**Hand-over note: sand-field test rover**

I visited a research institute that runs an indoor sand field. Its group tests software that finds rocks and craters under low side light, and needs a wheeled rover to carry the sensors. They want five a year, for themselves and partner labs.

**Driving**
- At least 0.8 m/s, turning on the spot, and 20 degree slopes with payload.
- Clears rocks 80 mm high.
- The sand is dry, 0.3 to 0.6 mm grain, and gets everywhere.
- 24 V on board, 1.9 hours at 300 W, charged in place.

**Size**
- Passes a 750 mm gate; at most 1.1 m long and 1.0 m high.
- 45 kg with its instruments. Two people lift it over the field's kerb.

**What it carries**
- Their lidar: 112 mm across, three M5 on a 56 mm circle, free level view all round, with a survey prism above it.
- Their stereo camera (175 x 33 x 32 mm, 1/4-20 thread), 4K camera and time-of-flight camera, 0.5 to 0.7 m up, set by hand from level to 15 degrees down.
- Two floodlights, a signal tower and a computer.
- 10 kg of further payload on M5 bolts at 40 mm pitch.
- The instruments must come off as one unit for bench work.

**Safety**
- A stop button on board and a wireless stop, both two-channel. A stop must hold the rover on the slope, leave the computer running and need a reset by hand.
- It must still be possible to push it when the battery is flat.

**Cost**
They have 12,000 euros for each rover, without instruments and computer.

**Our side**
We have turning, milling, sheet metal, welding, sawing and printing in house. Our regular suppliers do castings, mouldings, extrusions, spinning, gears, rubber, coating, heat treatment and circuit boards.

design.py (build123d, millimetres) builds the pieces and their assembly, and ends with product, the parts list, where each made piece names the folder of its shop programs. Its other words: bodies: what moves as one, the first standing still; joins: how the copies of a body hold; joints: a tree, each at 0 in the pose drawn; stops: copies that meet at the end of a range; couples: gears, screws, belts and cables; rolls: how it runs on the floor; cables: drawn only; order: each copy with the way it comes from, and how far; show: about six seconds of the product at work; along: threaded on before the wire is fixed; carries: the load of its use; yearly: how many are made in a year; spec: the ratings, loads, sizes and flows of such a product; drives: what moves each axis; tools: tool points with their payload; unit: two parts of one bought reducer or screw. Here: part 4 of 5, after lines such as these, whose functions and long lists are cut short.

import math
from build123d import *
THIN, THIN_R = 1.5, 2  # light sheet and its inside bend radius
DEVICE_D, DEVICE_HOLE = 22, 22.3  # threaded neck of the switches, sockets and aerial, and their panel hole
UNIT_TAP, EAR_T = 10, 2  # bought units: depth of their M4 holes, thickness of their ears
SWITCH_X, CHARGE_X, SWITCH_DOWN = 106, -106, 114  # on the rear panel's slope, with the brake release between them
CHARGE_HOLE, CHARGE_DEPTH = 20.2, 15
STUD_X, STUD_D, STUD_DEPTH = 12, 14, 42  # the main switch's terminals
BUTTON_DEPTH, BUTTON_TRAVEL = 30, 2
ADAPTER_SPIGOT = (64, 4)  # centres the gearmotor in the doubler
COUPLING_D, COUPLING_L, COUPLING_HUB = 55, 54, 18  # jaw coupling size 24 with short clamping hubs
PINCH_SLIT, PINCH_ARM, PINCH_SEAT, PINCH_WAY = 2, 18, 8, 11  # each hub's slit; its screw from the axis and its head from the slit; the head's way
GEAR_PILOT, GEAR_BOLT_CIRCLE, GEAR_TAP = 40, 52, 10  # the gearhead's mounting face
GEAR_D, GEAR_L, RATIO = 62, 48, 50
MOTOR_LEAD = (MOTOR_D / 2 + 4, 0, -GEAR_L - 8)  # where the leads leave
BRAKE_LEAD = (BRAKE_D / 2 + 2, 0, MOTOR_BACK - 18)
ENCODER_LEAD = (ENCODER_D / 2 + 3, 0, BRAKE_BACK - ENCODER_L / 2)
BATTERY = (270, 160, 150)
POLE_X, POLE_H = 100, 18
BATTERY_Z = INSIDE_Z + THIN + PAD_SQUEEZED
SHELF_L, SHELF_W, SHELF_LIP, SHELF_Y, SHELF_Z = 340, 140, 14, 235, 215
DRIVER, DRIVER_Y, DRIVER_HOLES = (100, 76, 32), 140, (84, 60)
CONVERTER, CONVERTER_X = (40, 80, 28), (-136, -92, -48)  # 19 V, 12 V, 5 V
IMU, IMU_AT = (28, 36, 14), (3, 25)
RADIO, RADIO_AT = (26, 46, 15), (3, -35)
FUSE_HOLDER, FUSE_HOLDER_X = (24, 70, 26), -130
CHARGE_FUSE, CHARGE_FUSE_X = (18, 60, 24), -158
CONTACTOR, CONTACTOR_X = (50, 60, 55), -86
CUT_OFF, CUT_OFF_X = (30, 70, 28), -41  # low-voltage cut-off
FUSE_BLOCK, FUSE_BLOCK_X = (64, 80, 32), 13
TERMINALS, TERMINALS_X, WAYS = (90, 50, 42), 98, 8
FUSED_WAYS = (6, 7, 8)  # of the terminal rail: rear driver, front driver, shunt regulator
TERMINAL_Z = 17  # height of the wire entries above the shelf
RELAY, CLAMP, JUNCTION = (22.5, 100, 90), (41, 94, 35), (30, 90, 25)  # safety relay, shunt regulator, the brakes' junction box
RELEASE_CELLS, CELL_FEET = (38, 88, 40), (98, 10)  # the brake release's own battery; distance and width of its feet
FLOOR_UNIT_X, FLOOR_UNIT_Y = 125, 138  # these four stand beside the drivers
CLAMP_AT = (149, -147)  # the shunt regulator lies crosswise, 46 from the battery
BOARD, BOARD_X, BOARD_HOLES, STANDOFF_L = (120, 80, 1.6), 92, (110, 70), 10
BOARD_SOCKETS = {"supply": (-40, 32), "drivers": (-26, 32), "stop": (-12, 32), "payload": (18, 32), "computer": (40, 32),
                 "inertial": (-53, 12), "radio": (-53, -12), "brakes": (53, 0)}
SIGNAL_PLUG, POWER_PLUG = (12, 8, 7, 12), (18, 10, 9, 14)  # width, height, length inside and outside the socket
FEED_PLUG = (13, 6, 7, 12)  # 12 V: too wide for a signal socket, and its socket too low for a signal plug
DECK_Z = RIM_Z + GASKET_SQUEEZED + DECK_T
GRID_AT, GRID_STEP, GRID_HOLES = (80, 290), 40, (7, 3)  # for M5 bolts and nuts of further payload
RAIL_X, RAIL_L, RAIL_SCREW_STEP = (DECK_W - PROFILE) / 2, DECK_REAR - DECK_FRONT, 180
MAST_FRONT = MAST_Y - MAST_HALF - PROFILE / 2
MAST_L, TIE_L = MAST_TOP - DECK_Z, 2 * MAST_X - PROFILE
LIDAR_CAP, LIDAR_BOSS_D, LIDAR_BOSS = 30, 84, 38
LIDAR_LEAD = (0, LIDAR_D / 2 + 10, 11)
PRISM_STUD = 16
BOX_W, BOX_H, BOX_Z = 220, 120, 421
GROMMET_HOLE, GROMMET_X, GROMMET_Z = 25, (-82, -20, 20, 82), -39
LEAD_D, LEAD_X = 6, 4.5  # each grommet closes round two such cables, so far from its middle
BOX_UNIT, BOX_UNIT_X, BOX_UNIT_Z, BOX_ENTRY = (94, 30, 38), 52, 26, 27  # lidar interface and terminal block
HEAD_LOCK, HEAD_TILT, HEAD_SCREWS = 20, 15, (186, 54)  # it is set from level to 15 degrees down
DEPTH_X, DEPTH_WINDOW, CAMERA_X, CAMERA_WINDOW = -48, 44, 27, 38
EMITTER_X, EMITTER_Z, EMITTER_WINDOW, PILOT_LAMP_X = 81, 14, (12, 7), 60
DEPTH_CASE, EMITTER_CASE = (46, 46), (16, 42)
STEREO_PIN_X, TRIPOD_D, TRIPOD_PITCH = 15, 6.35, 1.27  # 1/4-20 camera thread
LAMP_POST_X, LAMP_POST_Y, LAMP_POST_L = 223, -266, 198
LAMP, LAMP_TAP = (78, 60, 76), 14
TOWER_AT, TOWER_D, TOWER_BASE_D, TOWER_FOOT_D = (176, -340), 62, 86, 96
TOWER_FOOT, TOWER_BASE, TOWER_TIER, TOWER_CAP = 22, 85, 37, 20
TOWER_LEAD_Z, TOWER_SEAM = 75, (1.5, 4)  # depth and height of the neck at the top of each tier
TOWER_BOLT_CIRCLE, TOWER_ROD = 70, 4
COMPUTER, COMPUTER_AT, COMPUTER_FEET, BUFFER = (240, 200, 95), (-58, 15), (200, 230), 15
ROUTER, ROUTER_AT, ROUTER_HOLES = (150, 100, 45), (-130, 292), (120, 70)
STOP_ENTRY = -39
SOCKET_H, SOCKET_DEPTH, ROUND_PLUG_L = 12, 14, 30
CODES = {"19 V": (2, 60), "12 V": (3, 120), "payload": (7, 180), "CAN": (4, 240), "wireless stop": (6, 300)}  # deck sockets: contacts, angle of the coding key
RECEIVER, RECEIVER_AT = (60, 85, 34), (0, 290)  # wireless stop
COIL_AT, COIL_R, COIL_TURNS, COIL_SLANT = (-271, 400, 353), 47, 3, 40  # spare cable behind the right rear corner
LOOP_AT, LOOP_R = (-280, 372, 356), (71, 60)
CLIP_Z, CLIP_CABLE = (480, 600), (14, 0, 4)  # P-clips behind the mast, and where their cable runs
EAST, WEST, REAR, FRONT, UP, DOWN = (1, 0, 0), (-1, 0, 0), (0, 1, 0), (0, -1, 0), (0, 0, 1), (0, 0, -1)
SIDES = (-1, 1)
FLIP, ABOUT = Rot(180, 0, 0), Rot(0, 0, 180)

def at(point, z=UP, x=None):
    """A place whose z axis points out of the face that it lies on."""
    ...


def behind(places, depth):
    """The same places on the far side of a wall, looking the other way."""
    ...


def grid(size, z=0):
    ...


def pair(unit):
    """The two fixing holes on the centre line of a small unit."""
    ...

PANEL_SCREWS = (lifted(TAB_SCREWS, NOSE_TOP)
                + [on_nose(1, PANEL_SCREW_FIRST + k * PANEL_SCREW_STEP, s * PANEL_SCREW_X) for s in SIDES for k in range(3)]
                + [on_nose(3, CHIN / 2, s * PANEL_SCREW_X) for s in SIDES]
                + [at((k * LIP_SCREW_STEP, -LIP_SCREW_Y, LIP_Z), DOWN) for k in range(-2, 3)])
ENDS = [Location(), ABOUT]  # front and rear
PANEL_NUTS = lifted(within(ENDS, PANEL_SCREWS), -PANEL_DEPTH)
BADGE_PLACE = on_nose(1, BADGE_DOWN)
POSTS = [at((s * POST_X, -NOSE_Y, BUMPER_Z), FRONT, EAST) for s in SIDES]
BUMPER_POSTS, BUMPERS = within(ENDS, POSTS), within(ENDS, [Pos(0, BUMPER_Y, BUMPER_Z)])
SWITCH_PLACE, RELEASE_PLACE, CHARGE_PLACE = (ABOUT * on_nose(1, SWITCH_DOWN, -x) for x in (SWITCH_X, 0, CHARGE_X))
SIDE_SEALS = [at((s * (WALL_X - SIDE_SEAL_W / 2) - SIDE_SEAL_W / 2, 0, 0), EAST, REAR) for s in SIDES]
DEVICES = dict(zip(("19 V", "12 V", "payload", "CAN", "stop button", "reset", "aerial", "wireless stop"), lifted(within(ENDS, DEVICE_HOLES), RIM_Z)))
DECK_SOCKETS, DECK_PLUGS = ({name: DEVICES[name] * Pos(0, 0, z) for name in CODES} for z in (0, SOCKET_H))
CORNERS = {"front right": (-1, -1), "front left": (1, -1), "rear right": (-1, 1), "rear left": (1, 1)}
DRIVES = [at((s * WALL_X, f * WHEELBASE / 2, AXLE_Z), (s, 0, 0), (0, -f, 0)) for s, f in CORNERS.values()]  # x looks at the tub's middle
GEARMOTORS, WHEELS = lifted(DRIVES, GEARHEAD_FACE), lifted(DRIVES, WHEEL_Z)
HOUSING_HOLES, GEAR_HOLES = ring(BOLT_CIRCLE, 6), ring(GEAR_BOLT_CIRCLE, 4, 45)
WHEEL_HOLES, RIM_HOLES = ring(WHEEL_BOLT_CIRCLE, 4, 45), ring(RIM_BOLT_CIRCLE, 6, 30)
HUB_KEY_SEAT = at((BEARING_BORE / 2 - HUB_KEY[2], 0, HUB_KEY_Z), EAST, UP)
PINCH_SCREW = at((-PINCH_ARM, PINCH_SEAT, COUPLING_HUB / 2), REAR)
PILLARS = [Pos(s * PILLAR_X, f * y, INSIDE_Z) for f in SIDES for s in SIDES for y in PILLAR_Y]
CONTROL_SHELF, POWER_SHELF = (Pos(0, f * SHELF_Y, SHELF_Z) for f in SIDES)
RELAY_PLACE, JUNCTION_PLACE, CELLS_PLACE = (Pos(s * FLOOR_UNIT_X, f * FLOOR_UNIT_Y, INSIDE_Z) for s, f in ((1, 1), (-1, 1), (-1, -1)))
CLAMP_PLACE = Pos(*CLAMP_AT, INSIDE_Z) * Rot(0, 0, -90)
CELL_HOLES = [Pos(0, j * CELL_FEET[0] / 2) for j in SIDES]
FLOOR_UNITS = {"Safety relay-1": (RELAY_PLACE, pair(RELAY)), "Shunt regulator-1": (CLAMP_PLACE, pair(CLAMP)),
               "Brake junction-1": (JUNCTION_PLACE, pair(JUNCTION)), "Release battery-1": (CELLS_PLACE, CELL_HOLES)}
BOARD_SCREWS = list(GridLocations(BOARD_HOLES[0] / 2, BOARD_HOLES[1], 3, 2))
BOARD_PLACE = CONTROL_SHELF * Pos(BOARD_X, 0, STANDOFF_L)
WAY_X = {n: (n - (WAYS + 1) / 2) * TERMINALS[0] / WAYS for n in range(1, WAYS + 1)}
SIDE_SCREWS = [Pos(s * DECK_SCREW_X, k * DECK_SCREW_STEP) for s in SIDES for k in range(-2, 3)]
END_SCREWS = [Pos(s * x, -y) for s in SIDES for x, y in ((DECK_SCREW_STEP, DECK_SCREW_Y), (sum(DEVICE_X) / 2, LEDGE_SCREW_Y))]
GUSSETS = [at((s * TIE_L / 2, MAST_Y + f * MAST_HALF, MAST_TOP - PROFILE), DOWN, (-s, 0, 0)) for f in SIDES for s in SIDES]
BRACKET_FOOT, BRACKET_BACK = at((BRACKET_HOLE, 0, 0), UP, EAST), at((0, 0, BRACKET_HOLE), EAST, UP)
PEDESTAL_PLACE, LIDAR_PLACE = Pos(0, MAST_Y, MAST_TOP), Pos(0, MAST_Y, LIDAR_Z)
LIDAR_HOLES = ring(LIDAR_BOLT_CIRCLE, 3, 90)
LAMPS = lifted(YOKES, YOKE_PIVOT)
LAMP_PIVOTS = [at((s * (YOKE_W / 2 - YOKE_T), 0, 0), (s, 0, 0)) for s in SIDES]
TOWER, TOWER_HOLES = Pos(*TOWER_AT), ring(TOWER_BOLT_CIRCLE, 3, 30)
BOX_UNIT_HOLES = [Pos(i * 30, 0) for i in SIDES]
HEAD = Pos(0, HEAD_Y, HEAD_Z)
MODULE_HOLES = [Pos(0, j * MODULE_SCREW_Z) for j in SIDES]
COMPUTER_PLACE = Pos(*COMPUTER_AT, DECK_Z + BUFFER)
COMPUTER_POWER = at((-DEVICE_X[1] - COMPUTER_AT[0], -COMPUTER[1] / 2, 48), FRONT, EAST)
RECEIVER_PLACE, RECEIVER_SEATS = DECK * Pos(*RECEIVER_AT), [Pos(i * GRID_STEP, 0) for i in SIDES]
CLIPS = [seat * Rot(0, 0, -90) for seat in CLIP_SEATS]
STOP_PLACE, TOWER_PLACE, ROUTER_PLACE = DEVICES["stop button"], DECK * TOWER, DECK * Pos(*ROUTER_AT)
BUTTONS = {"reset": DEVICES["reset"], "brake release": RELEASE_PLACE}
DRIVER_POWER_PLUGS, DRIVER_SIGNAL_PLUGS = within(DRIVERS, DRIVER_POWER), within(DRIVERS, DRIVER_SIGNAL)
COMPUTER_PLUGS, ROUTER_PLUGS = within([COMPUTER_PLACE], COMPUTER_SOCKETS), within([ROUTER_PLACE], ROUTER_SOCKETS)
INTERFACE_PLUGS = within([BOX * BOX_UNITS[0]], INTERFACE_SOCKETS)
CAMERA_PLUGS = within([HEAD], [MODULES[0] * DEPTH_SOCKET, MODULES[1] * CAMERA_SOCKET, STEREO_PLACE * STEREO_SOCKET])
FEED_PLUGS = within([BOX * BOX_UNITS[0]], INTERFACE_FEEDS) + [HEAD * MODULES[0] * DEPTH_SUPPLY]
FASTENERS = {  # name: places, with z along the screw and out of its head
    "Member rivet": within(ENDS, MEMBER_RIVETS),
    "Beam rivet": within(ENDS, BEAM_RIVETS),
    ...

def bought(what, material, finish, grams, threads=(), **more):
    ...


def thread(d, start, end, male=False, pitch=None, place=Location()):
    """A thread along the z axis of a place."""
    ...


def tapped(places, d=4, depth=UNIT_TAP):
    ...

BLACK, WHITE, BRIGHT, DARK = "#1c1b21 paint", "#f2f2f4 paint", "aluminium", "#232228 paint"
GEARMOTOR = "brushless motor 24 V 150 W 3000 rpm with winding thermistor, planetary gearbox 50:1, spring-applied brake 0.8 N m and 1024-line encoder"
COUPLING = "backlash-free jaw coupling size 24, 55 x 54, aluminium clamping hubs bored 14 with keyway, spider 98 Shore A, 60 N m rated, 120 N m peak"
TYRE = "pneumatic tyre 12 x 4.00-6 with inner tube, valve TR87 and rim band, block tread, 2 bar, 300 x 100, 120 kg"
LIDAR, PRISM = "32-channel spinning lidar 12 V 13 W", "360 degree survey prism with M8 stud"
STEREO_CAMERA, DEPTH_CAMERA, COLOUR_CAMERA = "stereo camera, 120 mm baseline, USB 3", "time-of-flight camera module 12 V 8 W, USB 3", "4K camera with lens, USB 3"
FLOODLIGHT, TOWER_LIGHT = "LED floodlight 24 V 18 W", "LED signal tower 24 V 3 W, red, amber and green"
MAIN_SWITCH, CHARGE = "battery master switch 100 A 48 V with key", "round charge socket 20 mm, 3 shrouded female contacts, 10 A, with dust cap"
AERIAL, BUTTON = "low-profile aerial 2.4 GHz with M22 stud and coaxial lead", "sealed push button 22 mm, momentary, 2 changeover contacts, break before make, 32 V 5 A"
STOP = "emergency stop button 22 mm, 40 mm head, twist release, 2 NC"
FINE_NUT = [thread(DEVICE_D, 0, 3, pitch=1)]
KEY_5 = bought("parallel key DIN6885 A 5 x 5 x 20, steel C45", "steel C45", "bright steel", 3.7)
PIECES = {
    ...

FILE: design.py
    "Camera screw": bought("socket cap screw 1/4-20 x 1/2", "stainless steel 304", "stainless steel", 5.5, [thread(TRIPOD_D, 0, -2 * TRIPOD_D, True, TRIPOD_PITCH)]),
    "Corner bracket": bought("die-cast corner bracket 28 x 28 for profile 20", "aluminium A380", BRIGHT, 12),
    "Standoff": bought("hexagon standoff M3 x 10, female-female, 5.5 across flats, brass", "brass", "brass", 1.8, [thread(3, 0, 5), thread(3, 10, 5)]),
    "Rubber buffer": bought("rubber buffer mount 15 x 15 M4, two tapped holes", "rubber", "black rubber", 7, [thread(4, 0, 5), thread(4, BUFFER, BUFFER - 5)]),
    "Grommet": bought("split rubber grommet for a 25 mm hole, 1.5 mm panel, sealing two 6 mm cables", "rubber", "black rubber", 4, flexible=True),
    "Cable clip": bought("nylon P-clip for a 6 mm cable, M5 hole", "PA6", "black plastic", 1),
    "Bumper plug": bought("ribbed end plug for round tube 22 x 1.5", "LDPE", "black plastic", 3),
    **{f"Deck socket {name}": bought(f"round panel socket M22, {contacts} female contacts, coded at {angle} degrees, 10 A, IP67", "PA6", "black plastic", 10,
                                     [thread(DEVICE_D, 0, -SOCKET_DEPTH, True, 1)]) for name, (contacts, angle) in CODES.items()},
    **{f"Deck plug {name}": bought(f"round latching plug, {contacts} contacts, coded at {angle} degrees, 10 A, IP67, with cable clamp", "PA6", "black plastic", 12)
       for name, (contacts, angle) in CODES.items()},
    "Deck socket nut": bought("thin panel nut M22 x 1, hexagon 27, 3 thick, nylon", "PA6", "black plastic", 1, FINE_NUT),
    "Bore circlip": bought("bore circlip DIN 472 42 x 1.75, groove 44.5 x 1.85", "spring steel", "blackened spring steel", 5.4, flexible=True),
    "Shaft circlip": bought("shaft circlip DIN 471 20 x 1.2, groove 19 x 1.3", "spring steel", "blackened spring steel", 1.3, flexible=True),
    "Shaft seal": bought("rotary shaft seal 25 x 40 x 7, type AS, nbr", "rubber", "black rubber", 12),
    "Hub key": bought("parallel key DIN6885 A 6 x 6 x 25, steel C45", "steel C45", "bright steel", 6.7), "Axle key": KEY_5, "Gearhead key": KEY_5,

    "Coupling": bought(COUPLING, "aluminium", BRIGHT, 120, [thread(6, -PINCH_SEAT - PINCH_SLIT / 2, -COUPLING_D / 2, place=PINCH_SCREW)]),
    "Coupling spider": bought(COUPLING, "TPU", "#c0281e plastic", 13),

    "Tyre": bought(TYRE, "rubber", "#38393c rubber", 950), "Inner tube": bought(TYRE, "butyl rubber", "black rubber", 150, flexible=True),
    "Rim band": bought(TYRE, "rubber", "black rubber", 14, flexible=True),
    "Gearhead case": bought(GEARMOTOR, "steel", "blackened steel", 480, tapped(behind(GEAR_HOLES, 0), 5, GEAR_TAP)),
    "Gearhead output": bought(GEARMOTOR, "steel", "bright steel", 230),
    "Motor case": bought(GEARMOTOR, "aluminium", BRIGHT, 180), "Motor stator": bought(GEARMOTOR, "electrical steel and copper", "copper", 390),
    "Motor rotor": bought(GEARMOTOR, "steel", "bright steel", 200),
    "Brake body": bought(GEARMOTOR, "steel", "zinc steel", 254), "Brake armature": bought(GEARMOTOR, "steel", "bright steel", 51),
    "Brake disc": bought(GEARMOTOR, "steel", "dark grey paint", 25),
    "Encoder case": bought(GEARMOTOR, "PBT-GF30", "black plastic", 15), "Encoder disc": bought(GEARMOTOR, "stainless steel 304", "stainless steel", 5),

    "Battery": bought("lithium iron phosphate battery 24 V 30 Ah with protection board and thermistor", "ABS", "#24457c plastic", 6000),
    "Motor driver": bought("dual brushless motor driver 24 V 2 x 20 A, CAN, with safe torque off, inrush limiter and thermistor inputs", "aluminium", "#b03a20 paint", 300, tapped(grid(DRIVER_HOLES))),
    "Computer converter": bought("DC converter 24 V to 19 V 120 W", "aluminium", BRIGHT, 150, tapped(pair(CONVERTER))),
    "Lidar converter": bought("DC converter 24 V to 12 V 36 W", "aluminium", BRIGHT, 110, tapped(pair(CONVERTER))),
    "Radio converter": bought("DC converter 24 V to 5 V 15 W", "aluminium", BRIGHT, 100, tapped(pair(CONVERTER))),
    "Inertial unit": bought("inertial measurement unit 5 V, serial", "aluminium", "#e07818 paint", 20, tapped(pair(IMU))),
    "Radio receiver": bought("radio control receiver 2.4 GHz 5 V with aerial socket", "ABS", "black plastic", 18, tapped(pair(RADIO))),
    "Aerial": bought(AERIAL, "ABS", "black plastic", 30, [thread(DEVICE_D, 0, -SOCKET_DEPTH, True, 1)]), "Aerial nut": bought(AERIAL, "PA6", "black plastic", 1, FINE_NUT),
    "Main fuse": bought("MIDI fuse 50 A in covered holder", "PA6-GF30", "black plastic", 45, tapped(pair(FUSE_HOLDER))),
    "Charge fuse": bought("blade fuse 15 A in covered holder", "PA6-GF30", "black plastic", 20, tapped(pair(CHARGE_FUSE))),
    "Contactor": bought("DC contactor 100 A with mirror contact, coil 24 V 4 W", "PA6-GF30", "black plastic", 190, tapped(pair(CONTACTOR))),
    "Safety relay": bought("two-channel safety relay 24 V 2 W with cross-fault detection and monitored reset, 3 NO 6 A", "PA6", "yellow plastic", 150, tapped(pair(RELAY))),
    "Shunt regulator": bought("shunt regulator for a 24 V drive rail, clamps at 31 V, 300 W for 1 s, with a 90 C thermal cut-out in series with its resistor",
                              "aluminium", BRIGHT, 65, tapped(pair(CLAMP))),
    "Low-voltage cut-off": bought("solid-state low-voltage disconnect 24 V 60 A, opens after 30 s under 23 V, closes again at 26 V", "PA6-GF30", "#2a62c0 plastic", 80, tapped(pair(CUT_OFF))),
    "Release battery": bought("primary lithium battery pack 30 V 1.5 Ah, ten CR123A in a hard case with feet, with protection by thermistor fuse and blocking diode",
                              "ABS", "black plastic", 200, tapped(CELL_HOLES)),
    "Driver fuse": bought("blade fuse 25 A 58 V", "PA6", "#e8e4d0 plastic", 1.5), "Regulator fuse": bought("blade fuse 10 A 58 V", "PA6", "red plastic", 1.5),
    "Brake junction": bought("junction box 24 V with terminals 1.5 mm2 and coil suppressors", "PA6", "grey plastic", 30, tapped(pair(JUNCTION))),
    "Fuse block": bought("blade fuse block, 6 ways with negative bar, 32 V", "PA6-GF30", "dark grey plastic", 110, tapped(pair(FUSE_BLOCK))),
    "Terminal rail": bought("terminal blocks 10 mm2 57 A on their rail: 5 through ways and 3 for blade fuses, with bridges", "PA6", "#2a62c0 plastic", 135, tapped(pair(TERMINALS))),
    "Main switch": bought(MAIN_SWITCH, "PA6-GF30", "black plastic", 95, [thread(22, 0, 14, True, 1.5)]),
    "Main switch key": bought(MAIN_SWITCH, "PA6", "red plastic", 8), "Main switch nut": bought(MAIN_SWITCH, "PA6", "black plastic", 3, [thread(22, 0, 5, pitch=1.5)]),
    "Charge socket": bought(CHARGE, "zinc", "nickel", 20, [thread(20, -THIN, 11, True, 1)]), "Charge socket nut": bought(CHARGE, "brass", "nickel", 2.4, [thread(20, 0, 2, pitch=1)]),
    "Charge socket cap": bought(CHARGE, "zinc", "nickel", 12, [thread(20, 3, 11, pitch=1)]),
    "Stop button": bought(STOP, "PA6", "yellow plastic", 14, [thread(22, -0.5, -13, True, 1.5)]), "Stop button head": bought(STOP, "PA6", "red plastic", 14),
    "Stop button nut": bought(STOP, "PA6", "grey plastic", 4, [thread(22, -2, -8, pitch=1.5)]), "Stop button contacts": bought(STOP, "PA6", "grey plastic", 28),
    "Push button": bought(BUTTON, "PA6", "black plastic", 12, [thread(DEVICE_D, 0, -BUTTON_DEPTH, True, 1)]), "Push button head": bought(BUTTON, "PA6", "blue plastic", 2),
    "Push button nut": bought(BUTTON, "PA6", "black plastic", 1, FINE_NUT),
    "Wireless stop": bought("wireless emergency stop receiver 24 V, 2 NC, Ethernet status", "ABS", "#202024 plastic", 130),
    "Computer": bought("fanless computer with graphics processor, CAN and powered Ethernet, 19 V 90 W", "aluminium", DARK, 1900),
    "Router": bought("wireless router with built-in aerials, powered over Ethernet, 8 W", "PC-ABS", "#232228 plastic", 300, tapped(grid(ROUTER_HOLES))),
    "Lidar base": bought(LIDAR, "aluminium", "#9a9a9c paint", 350, tapped(LIDAR_HOLES, 5, 10)), "Lidar window": bought(LIDAR, "PC", "#1b1d3c plastic", 380),
    "Lidar top": bought(LIDAR, "aluminium", BRIGHT, 120, [thread(8, LIDAR_BOSS, LIDAR_BOSS - PRISM_STUD)]),
    "Lidar interface": bought("lidar interface box 12 V, Ethernet, with a 12 V outlet", "ABS", "black plastic", 80, tapped(BOX_UNIT_HOLES)),
    "Lamp terminals": bought("terminal block 2.5 mm2, 8 ways", "PA6", "grey plastic", 60, tapped(BOX_UNIT_HOLES)),
    "Prism body": bought(PRISM, "aluminium", "#8c8a8e paint", 90, [thread(8, 0, -PRISM_STUD, True)]), "Prism glass": bought(PRISM, "glass", "#4a4850 plastic", 110),
    "Depth module": bought(DEPTH_CAMERA, "aluminium", DARK, 110, tapped(MODULE_HOLES)), "Depth filter": bought(DEPTH_CAMERA, "glass", "#b9cfc0 plastic", 10),
    "Colour camera": bought(COLOUR_CAMERA, "aluminium", "#3a3a42 paint", 110, tapped(MODULE_HOLES)), "Camera lens": bought(COLOUR_CAMERA, "glass", "#30303c plastic", 8),
    "Infrared emitter": bought("infrared emitter 5 V 2 W for a time-of-flight camera", "aluminium", "#e8e8ec paint", 40, tapped(MODULE_HOLES)),
    "Stereo camera": bought(STEREO_CAMERA, "aluminium", BRIGHT, 150, [thread(TRIPOD_D, 0, 9, pitch=TRIPOD_PITCH)]),
    "Stereo camera front": bought(STEREO_CAMERA, "glass", "#22242c plastic", 16),
    "Floodlight": bought(FLOODLIGHT, "aluminium A380", DARK, 260, tapped(behind(LAMP_PIVOTS, 0), 6, LAMP_TAP)), "Floodlight lens": bought(FLOODLIGHT, "PC", "white plastic", 20),
    "Tower base": bought(TOWER_LIGHT, "ABS", "white plastic", 190, tapped(TOWER_HOLES) + [thread(TOWER_ROD, TOWER_BASE, TOWER_BASE - UNIT_TAP)]),
    "Tower cap": bought(TOWER_LIGHT, "ABS", "white plastic", 25, [thread(TOWER_ROD, 2 - 3 * TOWER_TIER, -3 * TOWER_TIER - 8, True)]),
    "Green tier": bought(TOWER_LIGHT, "PC", "#109a58 plastic", 45), "Amber tier": bought(TOWER_LIGHT, "PC", "#ffae58 plastic", 45),
    "Red tier": bought(TOWER_LIGHT, "PC", "#c81432 plastic", 45),
}


# ---------------------------------------------------------------- what moves
def copies(name, count=None, first=0):
    return [f"{name}-{first + k + 1}" for k in range(count or len(FASTENERS[name]))]


def share(k, *names, each=1):
    """The copies that belong to one corner or end."""
    return [copy for name in names for copy in copies(name, each, k * each)]


def way(place):
    return list(round(Plane(place).z_dir, 6))


WHEEL_PARTS = ("Axle", "Bearing spacer", "Shaft circlip", "Hub key", "Axle key", "Gearhead key", "Coupling spider", "Gearhead output",
               "Hub", "Hub cap", "Hub screw", "Tyre", "Inner tube", "Rim band")
ROTOR_PARTS = ("Motor rotor", "Brake disc", "Encoder disc")
GEARMOTOR_PARTS = ("Gearhead case", "Gearhead output", "Motor case", "Motor stator", "Brake body", "Brake armature", "Encoder case") + ROTOR_PARTS
BODIES, JOINTS = {"frame": ["Tub-1"]}, []
for k, corner in enumerate(CORNERS):
    BODIES[f"{corner} wheel"] = (share(k, *WHEEL_PARTS) + share(k, "Bearing inner ring", "Coupling", "Clamp screw", "Rim half", each=2)
                                 + share(k, "Rim bolt", "Rim nut", each=len(RIM_HOLES)) + share(k, "Wheel bolt", each=len(WHEEL_HOLES)))
    BODIES[f"{corner} rotor"] = share(k, *ROTOR_PARTS)
    for body, place in ((f"{corner} wheel", WHEELS[k]), (f"{corner} rotor", GEARMOTORS[k])):
        JOINTS.append({"name": body, "type": "hinge", "on": "frame", "moves": body, "at": list(place.position), "axis": list(EAST)})
for k, (name, place) in enumerate(BUTTONS.items()):
    BODIES[name] = share(k, "Push button head")
    JOINTS.append({"name": name, "type": "slide", "on": "frame", "moves": name, "at": list(place.position), "axis": way(place * FLIP),
                   "range": [0, BUTTON_TRAVEL], "holds_by": share(k, "Push button head", "Push button")})
BODIES["stop button"], BODIES["main switch"] = ["Stop button head-1"], ["Main switch key-1"]
HEAD_FASTENERS = ("Tilt insert", "Tilt screw", "Corner insert", "Corner screw", "Module screw", "Camera screw", "Plate insert", "Plate screw")
BODIES["sensor head"] = (share(0, "Sensor housing", "Sensor back", "Window seal", "Depth module", "Depth filter", "Colour camera", "Camera lens",
                               "Stereo plate", "Stereo camera", "Stereo camera front")
                         + [copy for name in HEAD_FASTENERS for copy in copies(name)]
                         + copies("Infrared emitter", 2) + ["Supply plug-3"] + copies("Data plug", len(CAMERA_PLUGS), len(COMPUTER_PLUGS + ROUTER_PLUGS)))
JOINTS += [{"name": "camera tilt", "type": "hinge", "on": "frame", "moves": "sensor head", "at": list(HEAD.position), "axis": list(EAST),
            "range": [0, HEAD_TILT], "holds_by": ["Tilt screw-2", "Camera bracket-1"]},
           {"name": "stop button", "type": "slide", "on": "frame", "moves": "stop button", "at": list(STOP_PLACE.position), "axis": list(DOWN),
            "range": [0, 5], "holds_by": ["Stop button head-1", "Stop button-1"]},
           {"name": "main switch", "type": "hinge", "on": "frame", "moves": "main switch", "at": list(SWITCH_PLACE.position), "axis": way(SWITCH_PLACE),
            "range": [0, 90], "holds_by": ["Main switch key-1", "Main switch-1"]}]


def pressed(names, hosts, how="press"):
    """Each host takes an equal run of the copies."""
    return [[name, hosts[k * len(hosts) // len(names)], how] for k, name in enumerate(names)]


PANEL_SEALS = {"Side seal": len(SIDE_SEALS), "Floor seal": 1, "Post seal": len(POSTS)}  # on each end panel
RAIL_FUSES = copies("Driver fuse", 2) + ["Regulator fuse-1"]
# Every screw that runs into metal without a lock nut or lock washer is set with medium thread locker, which is no join here
# The tub's relief slits and the seams of its cross members are filled with sealant after coating; it is not drawn
JOINS = [
    *pressed(copies("Panel nut") + copies("Strap nut"), ["Tub-1"]),
    *pressed(copies("Deck nut", len(SIDE_SCREWS)), ["Tub-1"], "crimp"), *pressed(copies("Deck nut", 2 * len(END_SCREWS), len(SIDE_SCREWS)), copies("Cross member", 2), "crimp"),
    *pressed(copies("Frame nut"), ["Bumper beam-1"]), *pressed(copies("Bumper nut"), copies("Bumper beam", 2)),
    *pressed(copies("Foot nut"), ["Deck-1"]), *pressed(copies("Box nut"), ["Box back-1"]),
    *pressed(copies("Tilt insert") + copies("Corner insert") + copies("Plate insert"), ["Sensor housing-1"]), *pressed(copies("Lidar dowel", 2), ["Mast pedestal-1"]),
    *pressed(copies("Bearing inner ring", 8), copies("Axle", 4)),
    *pressed(copies("Coupling", 8), [shaft for k in range(4) for shaft in share(k, "Axle", "Gearhead output")], "clamp"),
    *pressed(copies("Shaft seal", 4), copies("Bearing housing", 4)), *pressed(copies("Rim half", 8), copies("Tyre", 4)),
    *pressed(copies("Driver power plug"), copies("Motor driver", 2)), *pressed(copies("Driver signal plug"), copies("Motor driver", 2)),
    *pressed(copies("Computer power plug") + copies("Data plug", len(COMPUTER_PLUGS)), ["Computer-1"]),
    *pressed(copies("Data plug", 5, len(COMPUTER_PLUGS)), ["Router-1", "Router-1", "Depth module-1", "Colour camera-1", "Stereo camera-1"]),
    *pressed(copies("Interface plug"), ["Lidar interface-1"]), *pressed(copies("Supply plug"), ["Lidar interface-1", "Lidar interface-1", "Depth module-1"]),
    *[[f"Deck plug {name}-1", f"Deck socket {name}-1", "press"] for name in CODES],
    *pressed(copies("Bumper plug"), copies("Bumper", 2)), *pressed(RAIL_FUSES, ["Terminal rail-1"]),
    *[[*share(k, clip, host), "snap"] for k in range(4) for clip, host in (("Bore circlip", "Bearing housing"), ("Shaft circlip", "Axle"))],
    *pressed(copies("Bumper sleeve", 4), copies("Bumper", 2), "weld"),  # TIG, all round on both sides
    *pressed(copies("Panel seal", 2), copies("Cross member", 2), "glue"), *pressed(copies("Box seal", 2), ["Box cover-1"], "glue"),
    *[join for name, count in PANEL_SEALS.items() for join in pressed(copies(name, 2 * count), ["Nose panel-1", "Rear panel-1"], "glue")],
    ["Badge-1", "Nose panel-1", "glue"], ["Battery pad-1", "Battery tray-1", "glue"], ["Deck gasket-1", "Tub-1", "glue"], ["Window seal-1", "Sensor housing-1", "glue"],
]


# ---------------------------------------------------------------- order of assembly
def put(names, towards, travel):
    return {"put": [names] if isinstance(names, str) else names, "from": list(towards), "travel": travel}


def along(names, *moves):
    return {"put": [names] if isinstance(names, str) else names, "path": [list(move) for move in moves]}


def group(name, first, *steps):
    return {"group": name, "steps": [{"put": [first] if isinstance(first, str) else first}, *steps]}


def fit(name, travel, count=None, first=0):
    """Steps that bring fasteners or plugs in along their own axes."""
    sides = {}
    for copy, place in zip(copies(name, count, first), FASTENERS[name][first:]):
        sides.setdefault(tuple(way(place)), []).append(copy)
    return [put(names, towards, travel) for towards, names in sides.items()]


def post_steps(k):
    """A mast post takes its slot nuts from the top, and its bracket; one arm holds it on the deck while the other screws it."""
    nuts = [f"Gusset nut-{2 * k + 2}"] + (share(k, "Back nut", each=2) + share(k, "Beam nut") if k < 2 else copies("Clip nut", 2) if k == 2 else [])
    return [group(f"post {k + 1}", share(k, "Mast post"), put(nuts, UP, MAST_L), put(share(k, "Corner bracket"), way(GUSSETS[k] * BRACKET_BACK), 20),
                  *fit("Gusset screw", 40, 1, 2 * k + 1)), put(f"@post {k + 1}", UP, 40), *fit("Post screw", 25, 1, k)]


def tie_steps(k):
    spares = [put("Tie nut-1", WEST, TIE_L), put("Tie nut-2", EAST, TIE_L), *fit("Tie screw", 10)] if k == 0 else []
    return [group(f"tie {k + 1}", share(k, "Mast tie"), put(f"Gusset nut-{4 * k + 1}", WEST, 30), put(f"Gusset nut-{4 * k + 3}", EAST, 30), *spares),
            put(f"@tie {k + 1}", UP, 40), put([f"Gusset screw-{4 * k + n}" for n in (1, 3)], DOWN, 50)]


def drive_steps(k):
    """The gearmotor goes in through the open end and is screwed to the wall; the bearing unit follows from outside, its jaws into the spider."""
    out, middle = Vector(way(DRIVES[k])), Plane(DRIVES[k]).x_dir
    outer, inner = (share(2 * k + j, "Bearing outer ring", "Bearing inner ring") for j in range(2))
    key_side = way(DRIVES[k] * HUB_KEY_SEAT)
    return [
        group(f"gearmotor {k + 1}", share(k, *GEARMOTOR_PARTS), put(share(k, "Gearhead key"), key_side, 30),
              put(share(k, "Motor adapter"), out, 40), *fit("Gearhead screw", 65, 4, 4 * k),
              put(share(2 * k + 1, "Coupling"), out, 65), *fit("Clamp screw", 50, 1, 2 * k + 1), put(share(k, "Coupling spider"), out, 45)),
        along(f"@gearmotor {k + 1}", out * -(ADAPTER_SPIGOT[1] + 2), (0, 0, 100), out * -46, middle * -220 + Vector(0, 0, 20)), *fit("Keeper screw", 25, 2, 2 * k),
        group(f"bearing unit {k + 1}", share(k, "Bearing housing"), put(outer, -out, 70), put(share(k, "Bore circlip"), -out, 60),
              put(share(k, "Axle"), out, 100), put(share(k, "Bearing spacer"), -out, 70), put(inner, -out, 50), put(share(k, "Shaft circlip"), -out, 40),
              put(share(k, "Shaft seal"), out, 50), put(share(k, "Hub key"), key_side, 50), along(share(k, "Axle key"), Vector(key_side) * 4, out * -40),
              put(share(2 * k, "Coupling"), -out, 30), *fit("Clamp screw", 40, 1, 2 * k), put(share(k, "Flange O-ring"), -out, 70)),
        put(f"@bearing unit {k + 1}", out, 70), *fit("Housing bolt", 40, 6, 6 * k)]


def wheel_steps(k):
    out, bolts = Vector(way(DRIVES[k])), len(RIM_HOLES)
    inner, outer = share(k, "Rim half", each=2)
    return [
        put(share(k, "Hub"), out, 50), put(share(k, "Hub cap"), out, 20), *fit("Hub screw", 35, 1, k),
        group(f"wheel {k + 1}", share(k, "Tyre", "Inner tube", "Rim band"), put(inner, -out, 60), put(outer, out, 60),
              *fit("Rim bolt", 60, bolts, bolts * k), *fit("Rim nut", 60, bolts, bolts * k)),
        put(f"@wheel {k + 1}", out, 90), *fit("Wheel bolt", 70, 4, 4 * k)]


def panel_steps(k, panel, *fittings):
    """The panel takes its seals on the bench; its lip and top flange are sprung a little to pass over the tub's end."""
    out, (first, second) = Vector((FRONT, REAR)[k]), share(k, "Side seal", each=2)
    side = out.cross(Vector(UP))
    return [put(share(k, "Panel seal"), out, 20),
            group(f"panel {k + 1}", panel, put(share(k, "Floor seal"), UP, 10), put(first, side, 20), put(second, -side, 20),
                  put(share(k, "Post seal", each=2), -out, 10), *fittings),
            put(f"@panel {k + 1}", out, 170), *fit("Panel screw", 20, len(PANEL_SCREWS), k * len(PANEL_SCREWS))]


def bumper_steps(k):
    """The posts ride on their bolts while the bumper is offered up."""
    out = Vector(way(BUMPER_POSTS[2 * k]))
    return [group(f"bumper {k + 1}", share(k, "Bumper"), put(share(k, "Bumper sleeve", each=2), out, 30), *fit("Bumper plug", 16, 2, 2 * k),
                  *fit("Bumper bolt", 90, 2, 2 * k), put(share(k, "Bumper post", each=2), -out, 60)), put(f"@bumper {k + 1}", out, 40)]


def button_step(k):
    return put(share(k, "Push button", "Push button head"), way(list(BUTTONS.values())[k]), BUTTON_DEPTH + 5)


def under_ledge(names, place, drop):
    """A nut or contact block comes down through the opening and slides in under its ledge."""
    return along(names, (0, 0, -drop), (0, -place.position.Y / 2, 0), (0, 0, 70))


SLOPE_OUT = Vector(way(SWITCH_PLACE))
BASE_ORDER = [
    {"put": ["Tub-1"]}, *fit("Strap nut", 10),
    *[along(nut, Vector(way(p)) * -10, (-p.position.X / 2, 0, 0), (0, 0, 260)) for nut, p in zip(copies("Panel nut"), PANEL_NUTS)],
    along("Cross member-1", (0, 0, -140), (0, -200, 0)), along("Cross member-2", (0, 0, -140), (0, 200, 0)),
    *fit("Member rivet", 20), *fit("Deck nut", 20),
    *[along(share(k, "Wall doubler"), Plane(drive).z_dir * -40, Plane(drive).x_dir * -220) for k, drive in enumerate(DRIVES)], *fit("Doubler rivet", 20),
    group("front beam", "Bumper beam-1", put(copies("Frame nut"), REAR, 30), *fit("Bumper nut", 30, 2)), put("@front beam", FRONT, 50),
    group("rear beam", "Bumper beam-2", *fit("Bumper nut", 30, 2, 2)), put("@rear beam", REAR, 50), *fit("Beam rivet", 20),
    *[step for k, (name, (place, _)) in enumerate(FLOOR_UNITS.items())
      for step in (along(name, (0, 0, 10), (-place.position.X / 2, -place.position.Y, 0), (0, 0, 250)), *fit("Floor screw", 20, 2, 2 * k))],
    put(copies("Motor driver", 2), UP, 260), *fit("Driver screw", 20), *fit("Driver power plug", 20), *fit("Driver signal plug", 20),
    put("Battery tray-1", UP, 260), put("Battery pad-1", UP, 260), put("Battery-1", UP, 260), put(copies("Battery strap", 2), UP, 260), *fit("Strap screw", 260),
    *[step for k in range(len(PILLARS)) for step in (put(share(k, "Pillar"), UP, 10), *fit("Pillar screw", 20, 1, k))],
    *[step for k in range(4) for step in drive_steps(k)],
    group("control", "Control shelf-1", put(["Computer converter-1", "Lidar converter-1", "Radio converter-1", "Inertial unit-1", "Radio receiver-1"], UP, 20),
          *fit("Control screw", 30), put(copies("Standoff", len(BOARD_SCREWS)), UP, 20), *fit("Standoff screw", 30), put("Control board-1", UP, 30), *fit("Board screw", 20)),
    group("power", "Power shelf-1", put(["Charge fuse-1", "Main fuse-1", "Contactor-1", "Low-voltage cut-off-1", "Fuse block-1", "Terminal rail-1"], UP, 20),
          *fit("Power screw", 30), put(RAIL_FUSES, UP, 10)),
    along("@control", (0, 0, 15), (0, -240, 0)), along("@power", (0, 0, 15), (0, 240, 0)), *fit("Shelf screw", 20),
    *[step for k, (name, place) in enumerate(DECK_SOCKETS.items()) for step in (put(f"Deck socket {name}-1", UP, 20), under_ledge(share(k, "Deck socket nut"), place, 15))],
    put("Aerial-1", UP, 20), under_ledge("Aerial nut-1", DEVICES["aerial"], 15), button_step(0), under_ledge("Push button nut-1", DEVICES["reset"], BUTTON_DEPTH),
    put(["Stop button-1", "Stop button head-1"], UP, 20), under_ledge("Stop button nut-1", STOP_PLACE, 15), under_ledge("Stop button contacts-1", STOP_PLACE, 5),
    *panel_steps(0, "Nose panel-1"),
    *panel_steps(1, "Rear panel-1", put("Main switch-1", -SLOPE_OUT, 20), put("Main switch nut-1", SLOPE_OUT, 40),
                 {**put("Main switch key-1", SLOPE_OUT, 30), "turn": {"at": list(SWITCH_PLACE.position), "axis": list(SLOPE_OUT), "angle": 90}},
                 put("Charge socket-1", -SLOPE_OUT, 20), put("Charge socket nut-1", SLOPE_OUT, 20), put("Charge socket cap-1", SLOPE_OUT, 20),
                 button_step(1), put("Push button nut-2", -SLOPE_OUT, BUTTON_DEPTH)),
    put("Badge-1", way(BADGE_PLACE), 20), put("Plate frame-1", FRONT, 20), *fit("Frame screw", 20),
    *bumper_steps(0), *bumper_steps(1),
    *[step for k in range(4) for step in wheel_steps(k)],
    put("Deck gasket-1", UP, 20),
]
HEAD_STEPS = group(
    "head", "Sensor housing-1", *fit("Tilt insert", 15), *fit("Corner insert", 15), *fit("Plate insert", 15), put("Window seal-1", REAR, 65),
    group("stereo", "Stereo plate-1", put(["Stereo camera-1", "Stereo camera front-1"], UP, 15), *fit("Camera screw", 20)), put("@stereo", UP, 15), *fit("Plate screw", 40),
    group("cameras", "Sensor back-1", put(["Depth module-1", "Depth filter-1"], FRONT, 10), put(["Colour camera-1", "Camera lens-1"], FRONT, 10),
          put(copies("Infrared emitter", 2), FRONT, 10), *fit("Module screw", 50)),
    put("@cameras", REAR, 70), *fit("Corner screw", 50), *fit("Supply plug", 50, 1, 2), *fit("Data plug", 50, len(CAMERA_PLUGS), len(COMPUTER_PLUGS + ROUTER_PLUGS)))
DECK_STEPS = group(
    "deck", "Deck-1", *fit("Foot nut", 10),
    *[group(f"rail {k + 1}", share(k, "Side rail"), put(share(k, "Rail nut", each=5) + extra, FRONT, RAIL_L)) for k, extra in enumerate((["Clip nut-3"], []))],
    put("@rail 1", UP, 20), put("@rail 2", UP, 20),
    *fit("Rail screw", 20), put("Wireless stop-1", UP, 20), *fit("Receiver screw", 20), *fit("Receiver nut", 20),
    *[step for k in range(4) for step in post_steps(k)], *tie_steps(0), *tie_steps(1),
    put(copies("Cable clip", 2), REAR, 20), put("Cable clip-3", UP, 20), *fit("Clip screw", 20),
    group("lidar", "Mast pedestal-1", *fit("Spare screw", 15), put(copies("Lidar dowel", 2), UP, 20), put(["Lidar base-1", "Lidar window-1", "Lidar top-1"], UP, 20), *fit("Lidar screw", 40)),
    put("@lidar", UP, 20), *fit("Pedestal screw", 110), put("Mast disc-1", UP, 50), put(["Prism body-1", "Prism glass-1"], UP, 25),
    group("box", "Box back-1", *fit("Box nut", 10), put(copies("Grommet", 4), REAR, 15),
          put(["Lidar interface-1", "Lamp terminals-1"], FRONT, 40), *fit("Box unit screw", 20), *fit("Interface plug", 20), *fit("Supply plug", 20, 2)),
    put("@box", FRONT, 20), *fit("Back screw", 50),
    group("cover", "Box cover-1", put("Box seal-1", UP, 10), put("Box seal-2", DOWN, 10)), put("@cover", FRONT, 70), *fit("Cover screw", 20),
    group("sensor beam", "Sensor beam-1", put("Bracket nut-1", WEST, 50), put("Bracket nut-2", EAST, 50)),
    put("@sensor beam", FRONT, 70), *fit("Beam screw", 40), put("Camera bracket-1", FRONT, 40), *fit("Bracket screw", 20),
    HEAD_STEPS, put("@head", FRONT, 90), *fit("Tilt screw", 20),
    group("right lamp", "Lamp post-1", put(["Gusset nut-9"] + copies("Yoke nut", 2), UP, LAMP_POST_L), put("Corner bracket-5", EAST, 20), *fit("Gusset screw", 30, 1, 8),
          put("Lamp yoke-1", EAST, 20), *fit("Yoke screw", 30), put(["Floodlight-1", "Floodlight lens-1"], FRONT, 70), *fit("Lamp screw", 20, 2)),
    group("left lamp", "Lamp post-2", put("Gusset nut-10", UP, LAMP_POST_L), put("Corner bracket-6", WEST, 20), *fit("Gusset screw", 30, 1, 9),
          put("Lamp yoke-2", UP, 20), *fit("Yoke foot screw", 110), put(["Floodlight-2", "Floodlight lens-2"], FRONT, 70), *fit("Lamp screw", 20, 2, 2)),
    put("@right lamp", UP, 20), *fit("Post screw", 25, 1, 4), put("@left lamp", UP, 20), *fit("Post screw", 25, 1, 5), *fit("Foot screw", 30),
    put(["Tower base-1", "Green tier-1", "Amber tier-1", "Red tier-1", "Tower cap-1"], UP, 20), *fit("Tower screw", 20),
    *[step for k in range(4) for step in (put(share(k, "Rubber buffer"), UP, 20), *fit("Buffer screw", 20, 1, k))], put("Computer-1", UP, 20), *fit("Computer screw", 110),
    put("Router-1", UP, 20), *fit("Router screw", 20), *fit("Computer power plug", 20), *fit("Data plug", 20, len(COMPUTER_PLUGS + ROUTER_PLUGS)))
ORDER = BASE_ORDER + [DECK_STEPS, put("@deck", UP, 60), *fit("Deck screw", 25), put([f"Deck plug {name}-1" for name in CODES], UP, 20)]


# ---------------------------------------------------------------- cables
def cable(d, colour, *corners, on_head=0):
    """Straight runs, joined by bends of 3.3 diameters' radius. The first on_head points tilt with the sensor head."""
    points = [Vector(p) for p in corners]
    ways = [(b - a).normalized() for a, b in zip(points, points[1:])]
    through = [(points[0], ways[0])]
    for corner, a, b in zip(points[1:], ways, ways[1:]):
        reach = 3.3 * d * math.tan(math.radians(a.get_angle(b) / 2))
        through += [(corner - a * reach, a), (corner + b * reach, b)]
    through.append((points[-1], ways[-1]))
    return {"d": d, "finish": f"{colour} rubber",
            "through": [["sensor head" if k < on_head else "frame", list(round(p, 2)), list(round(w, 3))] for k, (p, w) in enumerate(through)]}


def coil(centre, across, up, start, end, lead=0):
    """Corners every 30 degrees round an ellipse, counted from its top; lead is the advance in a turn."""
    across, up = Vector(across), Vector(up)
    return [Vector(centre) + up * math.cos(math.radians(a)) + across * math.sin(math.radians(a)) + up.cross(across).normalized() * (lead * (a - (start + end) / 2) / 360)
            for a in range(start, end + 1, 30)]


def leaves(place, run, plug=None, aside=0):
    """The first two points of a cable that leaves a terminal or a plug."""
    start = plug[3] if plug else 0
    return [(place * Pos(aside, 0, z)).position for z in (start, start + run)]


def enters(place, run, plug=None, aside=0):
    return leaves(place, run, plug, aside)[::-1]


def plug_end(place, plug=SIGNAL_PLUG):
    return (place * Pos(0, 0, plug[3])).position


def terminal(shelf, x, unit, side, aside=0, z=TERMINAL_Z):
    """A wire entry in the front (-1) or rear (1) face of a unit on a shelf."""
    return shelf * at((x + aside, side * unit[1] / 2, z), (0, side, 0), EAST)


def rail_way(n, side, z=TERMINAL_Z):
    return terminal(POWER_SHELF, TERMINALS_X, TERMINALS, side, WAY_X[n], z)


def fuse_way(aside, side, z=TERMINAL_Z):
    return terminal(POWER_SHELF, FUSE_BLOCK_X, FUSE_BLOCK, side, aside, z)


def cut_off_way(aside, side, z=TERMINAL_Z):
    return terminal(POWER_SHELF, CUT_OFF_X, CUT_OFF, side, aside, z)


def socket(name):
    return BOARD_PLACE * Pos(*BOARD_SOCKETS[name], BOARD[2])


def under(name, depth=SOCKET_DEPTH):
    """The tub's side of a socket or button on the ledges."""
    return DEVICES[name] * Pos(0, 0, -depth) * FLIP


def above(name, z):
    """A deck lead leaves its plug and rises to a height."""
    return up_to(DEVICES[name] * Pos(0, 0, SOCKET_H + ROUND_PLUG_L), z)


def up_to(place, z):
    """The first two points of a cable that leaves a terminal upright."""
    return [place.position, Vector(place.position.X, place.position.Y, z)]


def relay_way(x, y, z):
    return up_to(RELAY_PLACE * Pos(x, y, RELAY[2]), z)


def junction_way(x, y, z):
    return up_to(JUNCTION_PLACE * Pos(x, y, JUNCTION[2]), z)[::-1]


def charge_lead(aside):
    return leaves(CHARGE_PLACE * at((0, 0, -CHARGE_DEPTH), DOWN, EAST), 12, aside=aside)


def brake_lead(k):
    """Out of the brake, and up over the driver's plugs."""
    start, corner = leaves(GEARMOTORS[k] * at(BRAKE_LEAD, EAST), 22)
    return [start, corner, Vector(corner.X, corner.Y, BRAKE_Z[k % 2])]


def emitter_lead(s):
    """From the depth module's underside along the housing's floor."""
    start = HEAD * at((DEPTH_X + 8 * s, 0, -DEPTH_CASE[1] / 2), DOWN)
    return [*leaves(start, 6.7), *enters(HEAD * at((s * EMITTER_X, 0, -EMITTER_CASE[1] / 2), DOWN), 6.7 + (DEPTH_CASE[1] - EMITTER_CASE[1]) / 2)]


def into_box(grommet, side, y):
    """From y behind the white box through one hole of a grommet, to below the units inside."""
    x = GROMMET_X[grommet] + side * LEAD_X
    return [(x, y, BOX_Z + GROMMET_Z), (x, MAST_FRONT - THIN - BOX_ENTRY, BOX_Z + GROMMET_Z)]


def down_into_box(grommet, side, y, z):
    return [(GROMMET_X[grommet] + side * LEAD_X, y, z), *into_box(grommet, side, y)]


def lamp_way(grommet, side):
    return (GROMMET_X[grommet] + side * LEAD_X, MAST_FRONT - THIN - BOX_ENTRY, BOX_Z + BOX_UNIT_Z - BOX_UNIT[1] / 2)


WIRE_Z, LOW_ENTRY, BRAKE_Z, ARCH_Z, LAMP_LEAD_Z = SHELF_Z + TERMINAL_Z, 8, (172, 182), 423, 450
PLUS, MINUS = (Pos(s * POLE_X, 0, BATTERY_Z + BATTERY[2] + POLE_H) for s in SIDES)
STUDS = [SWITCH_PLACE * at((s * (STUD_X + STUD_D / 2), 0, 4 - STUD_DEPTH), (s, 0, 0)) for s in SIDES]
RECEIVER_LEADS = [RECEIVER_PLACE * at((x, RECEIVER[1] / 2, z), REAR) for x, z in ((12, 22), (-12, 10))]
SUPPLY_PLUGS = DRIVER_POWER_PLUGS[2::3]

# Only its own two leads lie over the battery, and the rear panel's hang in loops, so that it can be laid aside
POWER_CABLES = [
    cable(5, "red", *leaves(PLUS, 25), (FUSE_HOLDER_X, 140, 303), *enters(terminal(POWER_SHELF, FUSE_HOLDER_X, FUSE_HOLDER, -1), 20)),
    cable(5, "red", *leaves(terminal(POWER_SHELF, FUSE_HOLDER_X, FUSE_HOLDER, 1, 5), 45), (FUSE_HOLDER_X + 5, 315, 125), (150, 312, 125), *enters(STUDS[0], 25)),
    cable(5, "red", *leaves(STUDS[1], 22), (65, 325, 140), (CONTACTOR_X - 6, 325, 140), *enters(terminal(POWER_SHELF, CONTACTOR_X, CONTACTOR, 1, -6), 50)),
    cable(5, "red", *leaves(terminal(POWER_SHELF, CONTACTOR_X, CONTACTOR, -1), 20), (CONTACTOR_X, 185, 268), (rail_way(5, -1).position.X, 185, 268), *enters(rail_way(5, -1), 25)),
    cable(5, "black", *leaves(MINUS, 22), (rail_way(2, -1).position.X, 110, 300), *enters(rail_way(2, -1), 45)),
    cable(5, "red", *leaves(terminal(POWER_SHELF, CONTACTOR_X, CONTACTOR, 1, 5), 25), *enters(cut_off_way(-6, 1), 20)),
    cable(5, "red", *leaves(cut_off_way(6, 1), 23), *enters(fuse_way(-14, 1), 18)),
    cable(2, "black", *leaves(cut_off_way(0, -1, LOW_ENTRY), 15), *enters(fuse_way(-24, -1, LOW_ENTRY), 10)),
    cable(5, "black", *leaves(rail_way(1, 1), 33), *enters(fuse_way(12, 1), 18)),
    cable(5, "black", *leaves(rail_way(3, -1), 70), *enters(SUPPLY_PLUGS[1], 55, POWER_PLUG, 4)),
    cable(5, "red", *leaves(rail_way(FUSED_WAYS[0], -1), 85), *enters(SUPPLY_PLUGS[1], 40, POWER_PLUG, -4)),
    cable(5, "black", *leaves(rail_way(4, 1), 25), (186, 285, WIRE_Z), (186, -115, WIRE_Z), *enters(SUPPLY_PLUGS[0], 83, POWER_PLUG, -4)),
    cable(5, "red", *leaves(rail_way(FUSED_WAYS[1], -1), 22), (178, 188, WIRE_Z), (178, -115, WIRE_Z - 10), *enters(SUPPLY_PLUGS[0], 73, POWER_PLUG, 4)),
    cable(3, "red", *leaves(rail_way(FUSED_WAYS[2], -1, LOW_ENTRY), 12), (193, 198, SHELF_Z + LOW_ENTRY), (193, CLAMP_AT[1], 170), *enters(CLAMP_PLACE * Pos(0, 40, CLAMP[2]), 18)),
    cable(3, "black", *leaves(rail_way(3, 1, LOW_ENTRY), 12), (198, 272, SHELF_Z + LOW_ENTRY), (198, CLAMP_AT[1] - 8, 170), *enters(CLAMP_PLACE * Pos(8, 40, CLAMP[2]), 18)),
    *[cable(5, "grey", *leaves(fuse_way(12 * n - 24, -1), 35 + 8 * n), (8 * n - 196, 160 - 8 * n, WIRE_Z), (8 * n - 196, 8 * n - 136, WIRE_Z),
            *enters(terminal(CONTROL_SHELF, x, CONVERTER, 1, 8), 59 + 8 * n)) for n, x in enumerate(CONVERTER_X)],
    cable(5, "grey", *leaves(fuse_way(12, -1), 59), (-188, 136, 246), (-188, -112, 246), (socket("supply").position.X, -112, 262), *enters(socket("supply"), 35)),
]
CHARGE_CABLES = [
    cable(3, "red", *charge_lead(5), (CHARGE_X - 5, 330, 160), (-182, 330, 160), (-182, 312, WIRE_Z), (-182, 188, WIRE_Z), *enters(terminal(POWER_SHELF, CHARGE_FUSE_X, CHARGE_FUSE, -1), 17)),
    cable(3, "red", *leaves(terminal(POWER_SHELF, CHARGE_FUSE_X, CHARGE_FUSE, 1), 17), *enters(terminal(POWER_SHELF, FUSE_HOLDER_X, FUSE_HOLDER, 1, -5), 12)),
    cable(3, "black", *charge_lead(-5), (CHARGE_X + 5, 340, 160), (FUSE_BLOCK_X + 4, 340, 160), *enters(fuse_way(4, 1, LOW_ENTRY), 37)),
    cable(2, "white", *charge_lead(0), (CHARGE_X, 320, 150), (CHARGE_X, 296, 150), (-FLOOR_UNIT_X, 290, 193), *junction_way(0, 8, 193)),
]
STOP_CABLES = [
    cable(4, "grey", *leaves(fuse_way(24, -1, LOW_ENTRY), 43), *relay_way(-3, 14, SHELF_Z + LOW_ENTRY)[::-1]),
    cable(4, "yellow", *relay_way(6, 0, 250), *enters(STOP_PLACE * at((5, 13, STOP_ENTRY), REAR), 21)),
    cable(5, "yellow", *relay_way(-3, -28, 315), (-140, 120, 315), *enters(under("wireless stop"), 18)),
    cable(4, "yellow", *relay_way(-3, -14, 297), *enters(under("reset", BUTTON_DEPTH), 17)),
    cable(4, "yellow", *relay_way(-3, 0, 286), (CONTACTOR_X, 150, 286), *enters(POWER_SHELF * Pos(CONTACTOR_X, 0, CONTACTOR[2]), 16)),
    cable(4, "yellow", *relay_way(6, -42, 250), (178, 80, 250), (178, -100, 250), (socket("stop").position.X, -140, 250), *up_to(socket("stop"), 250)[::-1]),
    cable(3, "yellow", (RELAY_PLACE * Pos(-RELAY[0] / 2, 2, 67)).position, *enters(DRIVER_SIGNAL_PLUGS[6], 23, SIGNAL_PLUG)),
    cable(3, "yellow", *leaves(DRIVER_SIGNAL_PLUGS[8], 45, SIGNAL_PLUG), (-196, DRIVER_Y, 182), (-196, -DRIVER_Y, 182), *enters(DRIVER_SIGNAL_PLUGS[0], 45, SIGNAL_PLUG)),
    cable(4, "yellow", (RELAY_PLACE * Pos(-RELAY[0] / 2, 20, 82)).position, *junction_way(8, 20, 185)),
]
BRAKE_CABLES = [
    *[cable(3, "blue", *brake_lead(k), (-174 - 7 * k, -155, BRAKE_Z[k]), *enters(JUNCTION_PLACE * at((-JUNCTION[0] / 2, 12 * k - 24, 20), WEST), 34 + 7 * k)) for k in range(2)],
    *[cable(3, "blue", *brake_lead(k + 2), *junction_way(8 - 16 * k, 36, BRAKE_Z[k])) for k in range(2)],
    cable(4, "blue", *leaves(RELEASE_PLACE * at((DEVICE_D / 2, 0, 5 - BUTTON_DEPTH), EAST), 24), (-35, 322, 152), (-35, 290, 152), (-60, 290, 193), (-106, 275, 193), (-106, 195, 193), *junction_way(8, 7, 193)),
    cable(4, "blue", *up_to(CELLS_PLACE * Pos(0, 36, RELEASE_CELLS[2]), 162), (-160, -85, 162), (-160, 85, 162), *junction_way(-8, -22, 162)),
    cable(4, "blue", *up_to(socket("brakes"), 262), (166, -190, 262), (166, -95, 198), (-178, -95, 198), (-178, 100, 198), *junction_way(0, -38, 198)),
]
WHEEL_CABLES = []
for k, end in enumerate(ENDS):
    for j in range(2):
        motor = end * GEARMOTORS[j]
        WHEEL_CABLES += [cable(7, "orange", *leaves(motor * at(MOTOR_LEAD, EAST), 10), *enters(DRIVER_POWER_PLUGS[3 * k + j], 27, POWER_PLUG)),
                         cable(4, "black", *leaves(motor * at(ENCODER_LEAD, EAST), 24), (motor * Pos(65, 0, ENCODER_LEAD[2])).position + Vector(0, 0, 20),
                               *enters(DRIVER_SIGNAL_PLUGS[6 * k + 2 * j + 1], 23, SIGNAL_PLUG))]
SIGNAL_CABLES = [
    cable(4, "violet", *leaves(socket("drivers"), 20), (socket("drivers").position.X, -150, 247), (55, -150, 195), *enters(DRIVER_SIGNAL_PLUGS[5], 40, SIGNAL_PLUG)),
    cable(4, "violet", *leaves(DRIVER_SIGNAL_PLUGS[4], 35, SIGNAL_PLUG), (-188, -115, 182), (-188, 115, 182), *enters(DRIVER_SIGNAL_PLUGS[11], 35, SIGNAL_PLUG)),
    cable(3, "grey", *leaves(CONTROL_SHELF * Pos(*IMU_AT, IMU[2]), 20), *enters(socket("inertial"), 22)),
    cable(3, "grey", *leaves(CONTROL_SHELF * Pos(*RADIO_AT, RADIO[2]), 20), *enters(socket("radio"), 23)),
    cable(3, "black", *leaves(CONTROL_SHELF * Pos(*RADIO_AT, RADIO[2]) * Pos(0, 15), 50), (RADIO_AT[0], -130, 285), (-180, -110, 290), (-180, 100, 323), *enters(under("aerial"), 10)),
    cable(3, "grey", *leaves(terminal(CONTROL_SHELF, CONVERTER_X[2], CONVERTER, -1, 0, LOW_ENTRY), 31),
          *enters(CONTROL_SHELF * at((RADIO_AT[0], RADIO_AT[1] - RADIO[1] / 2, LOW_ENTRY), FRONT), 13)),
    *[cable(5, "black", *leaves(terminal(CONTROL_SHELF, x, CONVERTER, 1, -10), 23), *enters(under(name), 30)) for name, x in zip(("19 V", "12 V"), CONVERTER_X)],
    *[cable(5, "black", *leaves(socket(name), 35), *enters(under(circuit), 30)) for name, circuit in (("payload", "payload"), ("computer", "CAN"))],
]
DECK_CABLES = [
    cable(LEAD_D, "black", *above("19 V", (COMPUTER_PLACE * COMPUTER_POWER).position.Z), plug_end(COMPUTER_PLACE * COMPUTER_POWER, POWER_PLUG)),
    cable(LEAD_D, "black", *above("12 V", ARCH_Z), *down_into_box(0, -1, -210, ARCH_Z), plug_end(FEED_PLUGS[0], FEED_PLUG)),
    cable(LEAD_D, "black", *above("payload", ARCH_Z), *down_into_box(3, -1, -210, ARCH_Z), lamp_way(3, -1)),
    cable(5, "black", *above("CAN", COMPUTER_PLUGS[4].position.Z), *enters(COMPUTER_PLUGS[4], 25, SIGNAL_PLUG)),
    cable(LEAD_D, "black", *above("wireless stop", 412), (-215, 195, 408), *[(CLIPS[2] * Pos(CLIP_CABLE)).position + Vector(0, dy, 0) for dy in (-40, 16)], (-283, 366, 388),
          *coil(COIL_AT, Vector(COIL_R, 0, 0).rotate(Axis.Z, COIL_SLANT), (0, 0, COIL_R), 0, 360 * COIL_TURNS, 8), (-225, 455, 395), *enters(RECEIVER_LEADS[0], 70)),
    cable(4, "black", *leaves(RECEIVER_LEADS[1], 40), (-200, LOOP_AT[1], 310), *coil(LOOP_AT, (-LOOP_R[0], 0, 0), (0, 0, -LOOP_R[1]), -30, 210),
          *enters(ROUTER_PLUGS[1], 18, SIGNAL_PLUG)),
    cable(LEAD_D, "black", *leaves(LIDAR_PLACE * at(LIDAR_LEAD, REAR), 36), *[(clip * Pos(CLIP_CABLE)).position + Vector(0, 0, dz) for clip, dz in zip(CLIPS[1::-1], (20, -20))],
          *into_box(0, 1, -150), plug_end(INTERFACE_PLUGS[0])),
    cable(LEAD_D, "blue", *leaves(COMPUTER_PLUGS[0], 45, SIGNAL_PLUG), *into_box(1, -1, -200), plug_end(INTERFACE_PLUGS[1])),
    cable(5, "black", *leaves(CAMERA_PLUGS[0], 55, SIGNAL_PLUG), *enters(COMPUTER_PLUGS[1], 103, SIGNAL_PLUG), on_head=2),
    cable(LEAD_D, "black", *leaves(FEED_PLUGS[2], 31, FEED_PLUG), (-65, -224, 500), *down_into_box(1, 1, -226, 465), plug_end(FEED_PLUGS[1], FEED_PLUG), on_head=2),
    cable(5, "black", *leaves(CAMERA_PLUGS[1], 60, SIGNAL_PLUG), *enters(COMPUTER_PLUGS[2], 98, SIGNAL_PLUG), on_head=2),
    cable(5, "black", *leaves(CAMERA_PLUGS[2], 22, SIGNAL_PLUG), (128, -245, 590), (128, -243, 362), (128, -203, 362), (128, -198, 440),
          *enters(COMPUTER_PLUGS[3], 35, SIGNAL_PLUG), on_head=2),
    *[cable(2, "black", *emitter_lead(s), on_head=6) for s in SIDES],
    cable(5, "blue", plug_end(COMPUTER_PLUGS[5]), plug_end(ROUTER_PLUGS[0])),
    *[cable(LEAD_D, "black", *leaves(lamp * at((0, LAMP[1] / 2, -15), REAR), 20), (lamp.position.X, -216, LAMP_LEAD_Z), *down_into_box(2, s, -216, LAMP_LEAD_Z), lamp_way(2, s))
      for s, lamp in zip(SIDES, LAMPS)],
    cable(LEAD_D, "grey", *leaves(TOWER_PLACE * at((TOWER_BASE_D / 2, 0, TOWER_LEAD_Z), EAST), 24), (243, -226, 382), *into_box(3, 1, -226), lamp_way(3, 1)),
]

product = {
    "name": "Lunar exploration test rover",
    "yearly": 5,
    "pieces": PIECES,
    "bodies": BODIES,
    "joins": JOINS,
    "joints": JOINTS,
    "stops": [{"joint": "camera tilt", "at": angle, "between": ["Tilt screw-2", "Camera bracket-1"]} for angle in (0, HEAD_TILT)],
    "couples": [{"follows": f"{corner} rotor", "drive": f"{corner} wheel", "ratio": RATIO, "between": share(k, "Motor rotor", "Gearhead output"), "unit": True}
                for k, corner in enumerate(CORNERS)],
    # 0.48 N m rated at the motor and 0.72 at the drivers' limit, 50:1, 85% efficient; 3000 rpm give 0.94 m/s
    # With its payload the rover asks 17 N m of each rear wheel on 20 degrees, where they carry three quarters of it, and 14 N m to spin
    # Each hub's screw, at 10 N m, grips its shaft for about 39 N m, so the keys bear only the last 8 of the brake's 47
    "drives": [{"joint": f"{corner} wheel", "by": share(k, "Motor stator", "Motor rotor"), "rated": 20, "peak": 30, "speed": 360, "brake": True}
               for k, corner in enumerate(CORNERS)],
    "rolls": {"along": list(FRONT), "wheels": [[f"{corner} wheel", f"Tyre-{k + 1}"] for k, corner in enumerate(CORNERS)]},
    "tools": [{"on": "Deck-1", "at": [GRID_AT[0] + GRID_STEP, GRID_AT[1], DECK_Z], "payload_kg": 10}],
    "carries": [{"on": ["Deck-1"], "newtons": 100}],
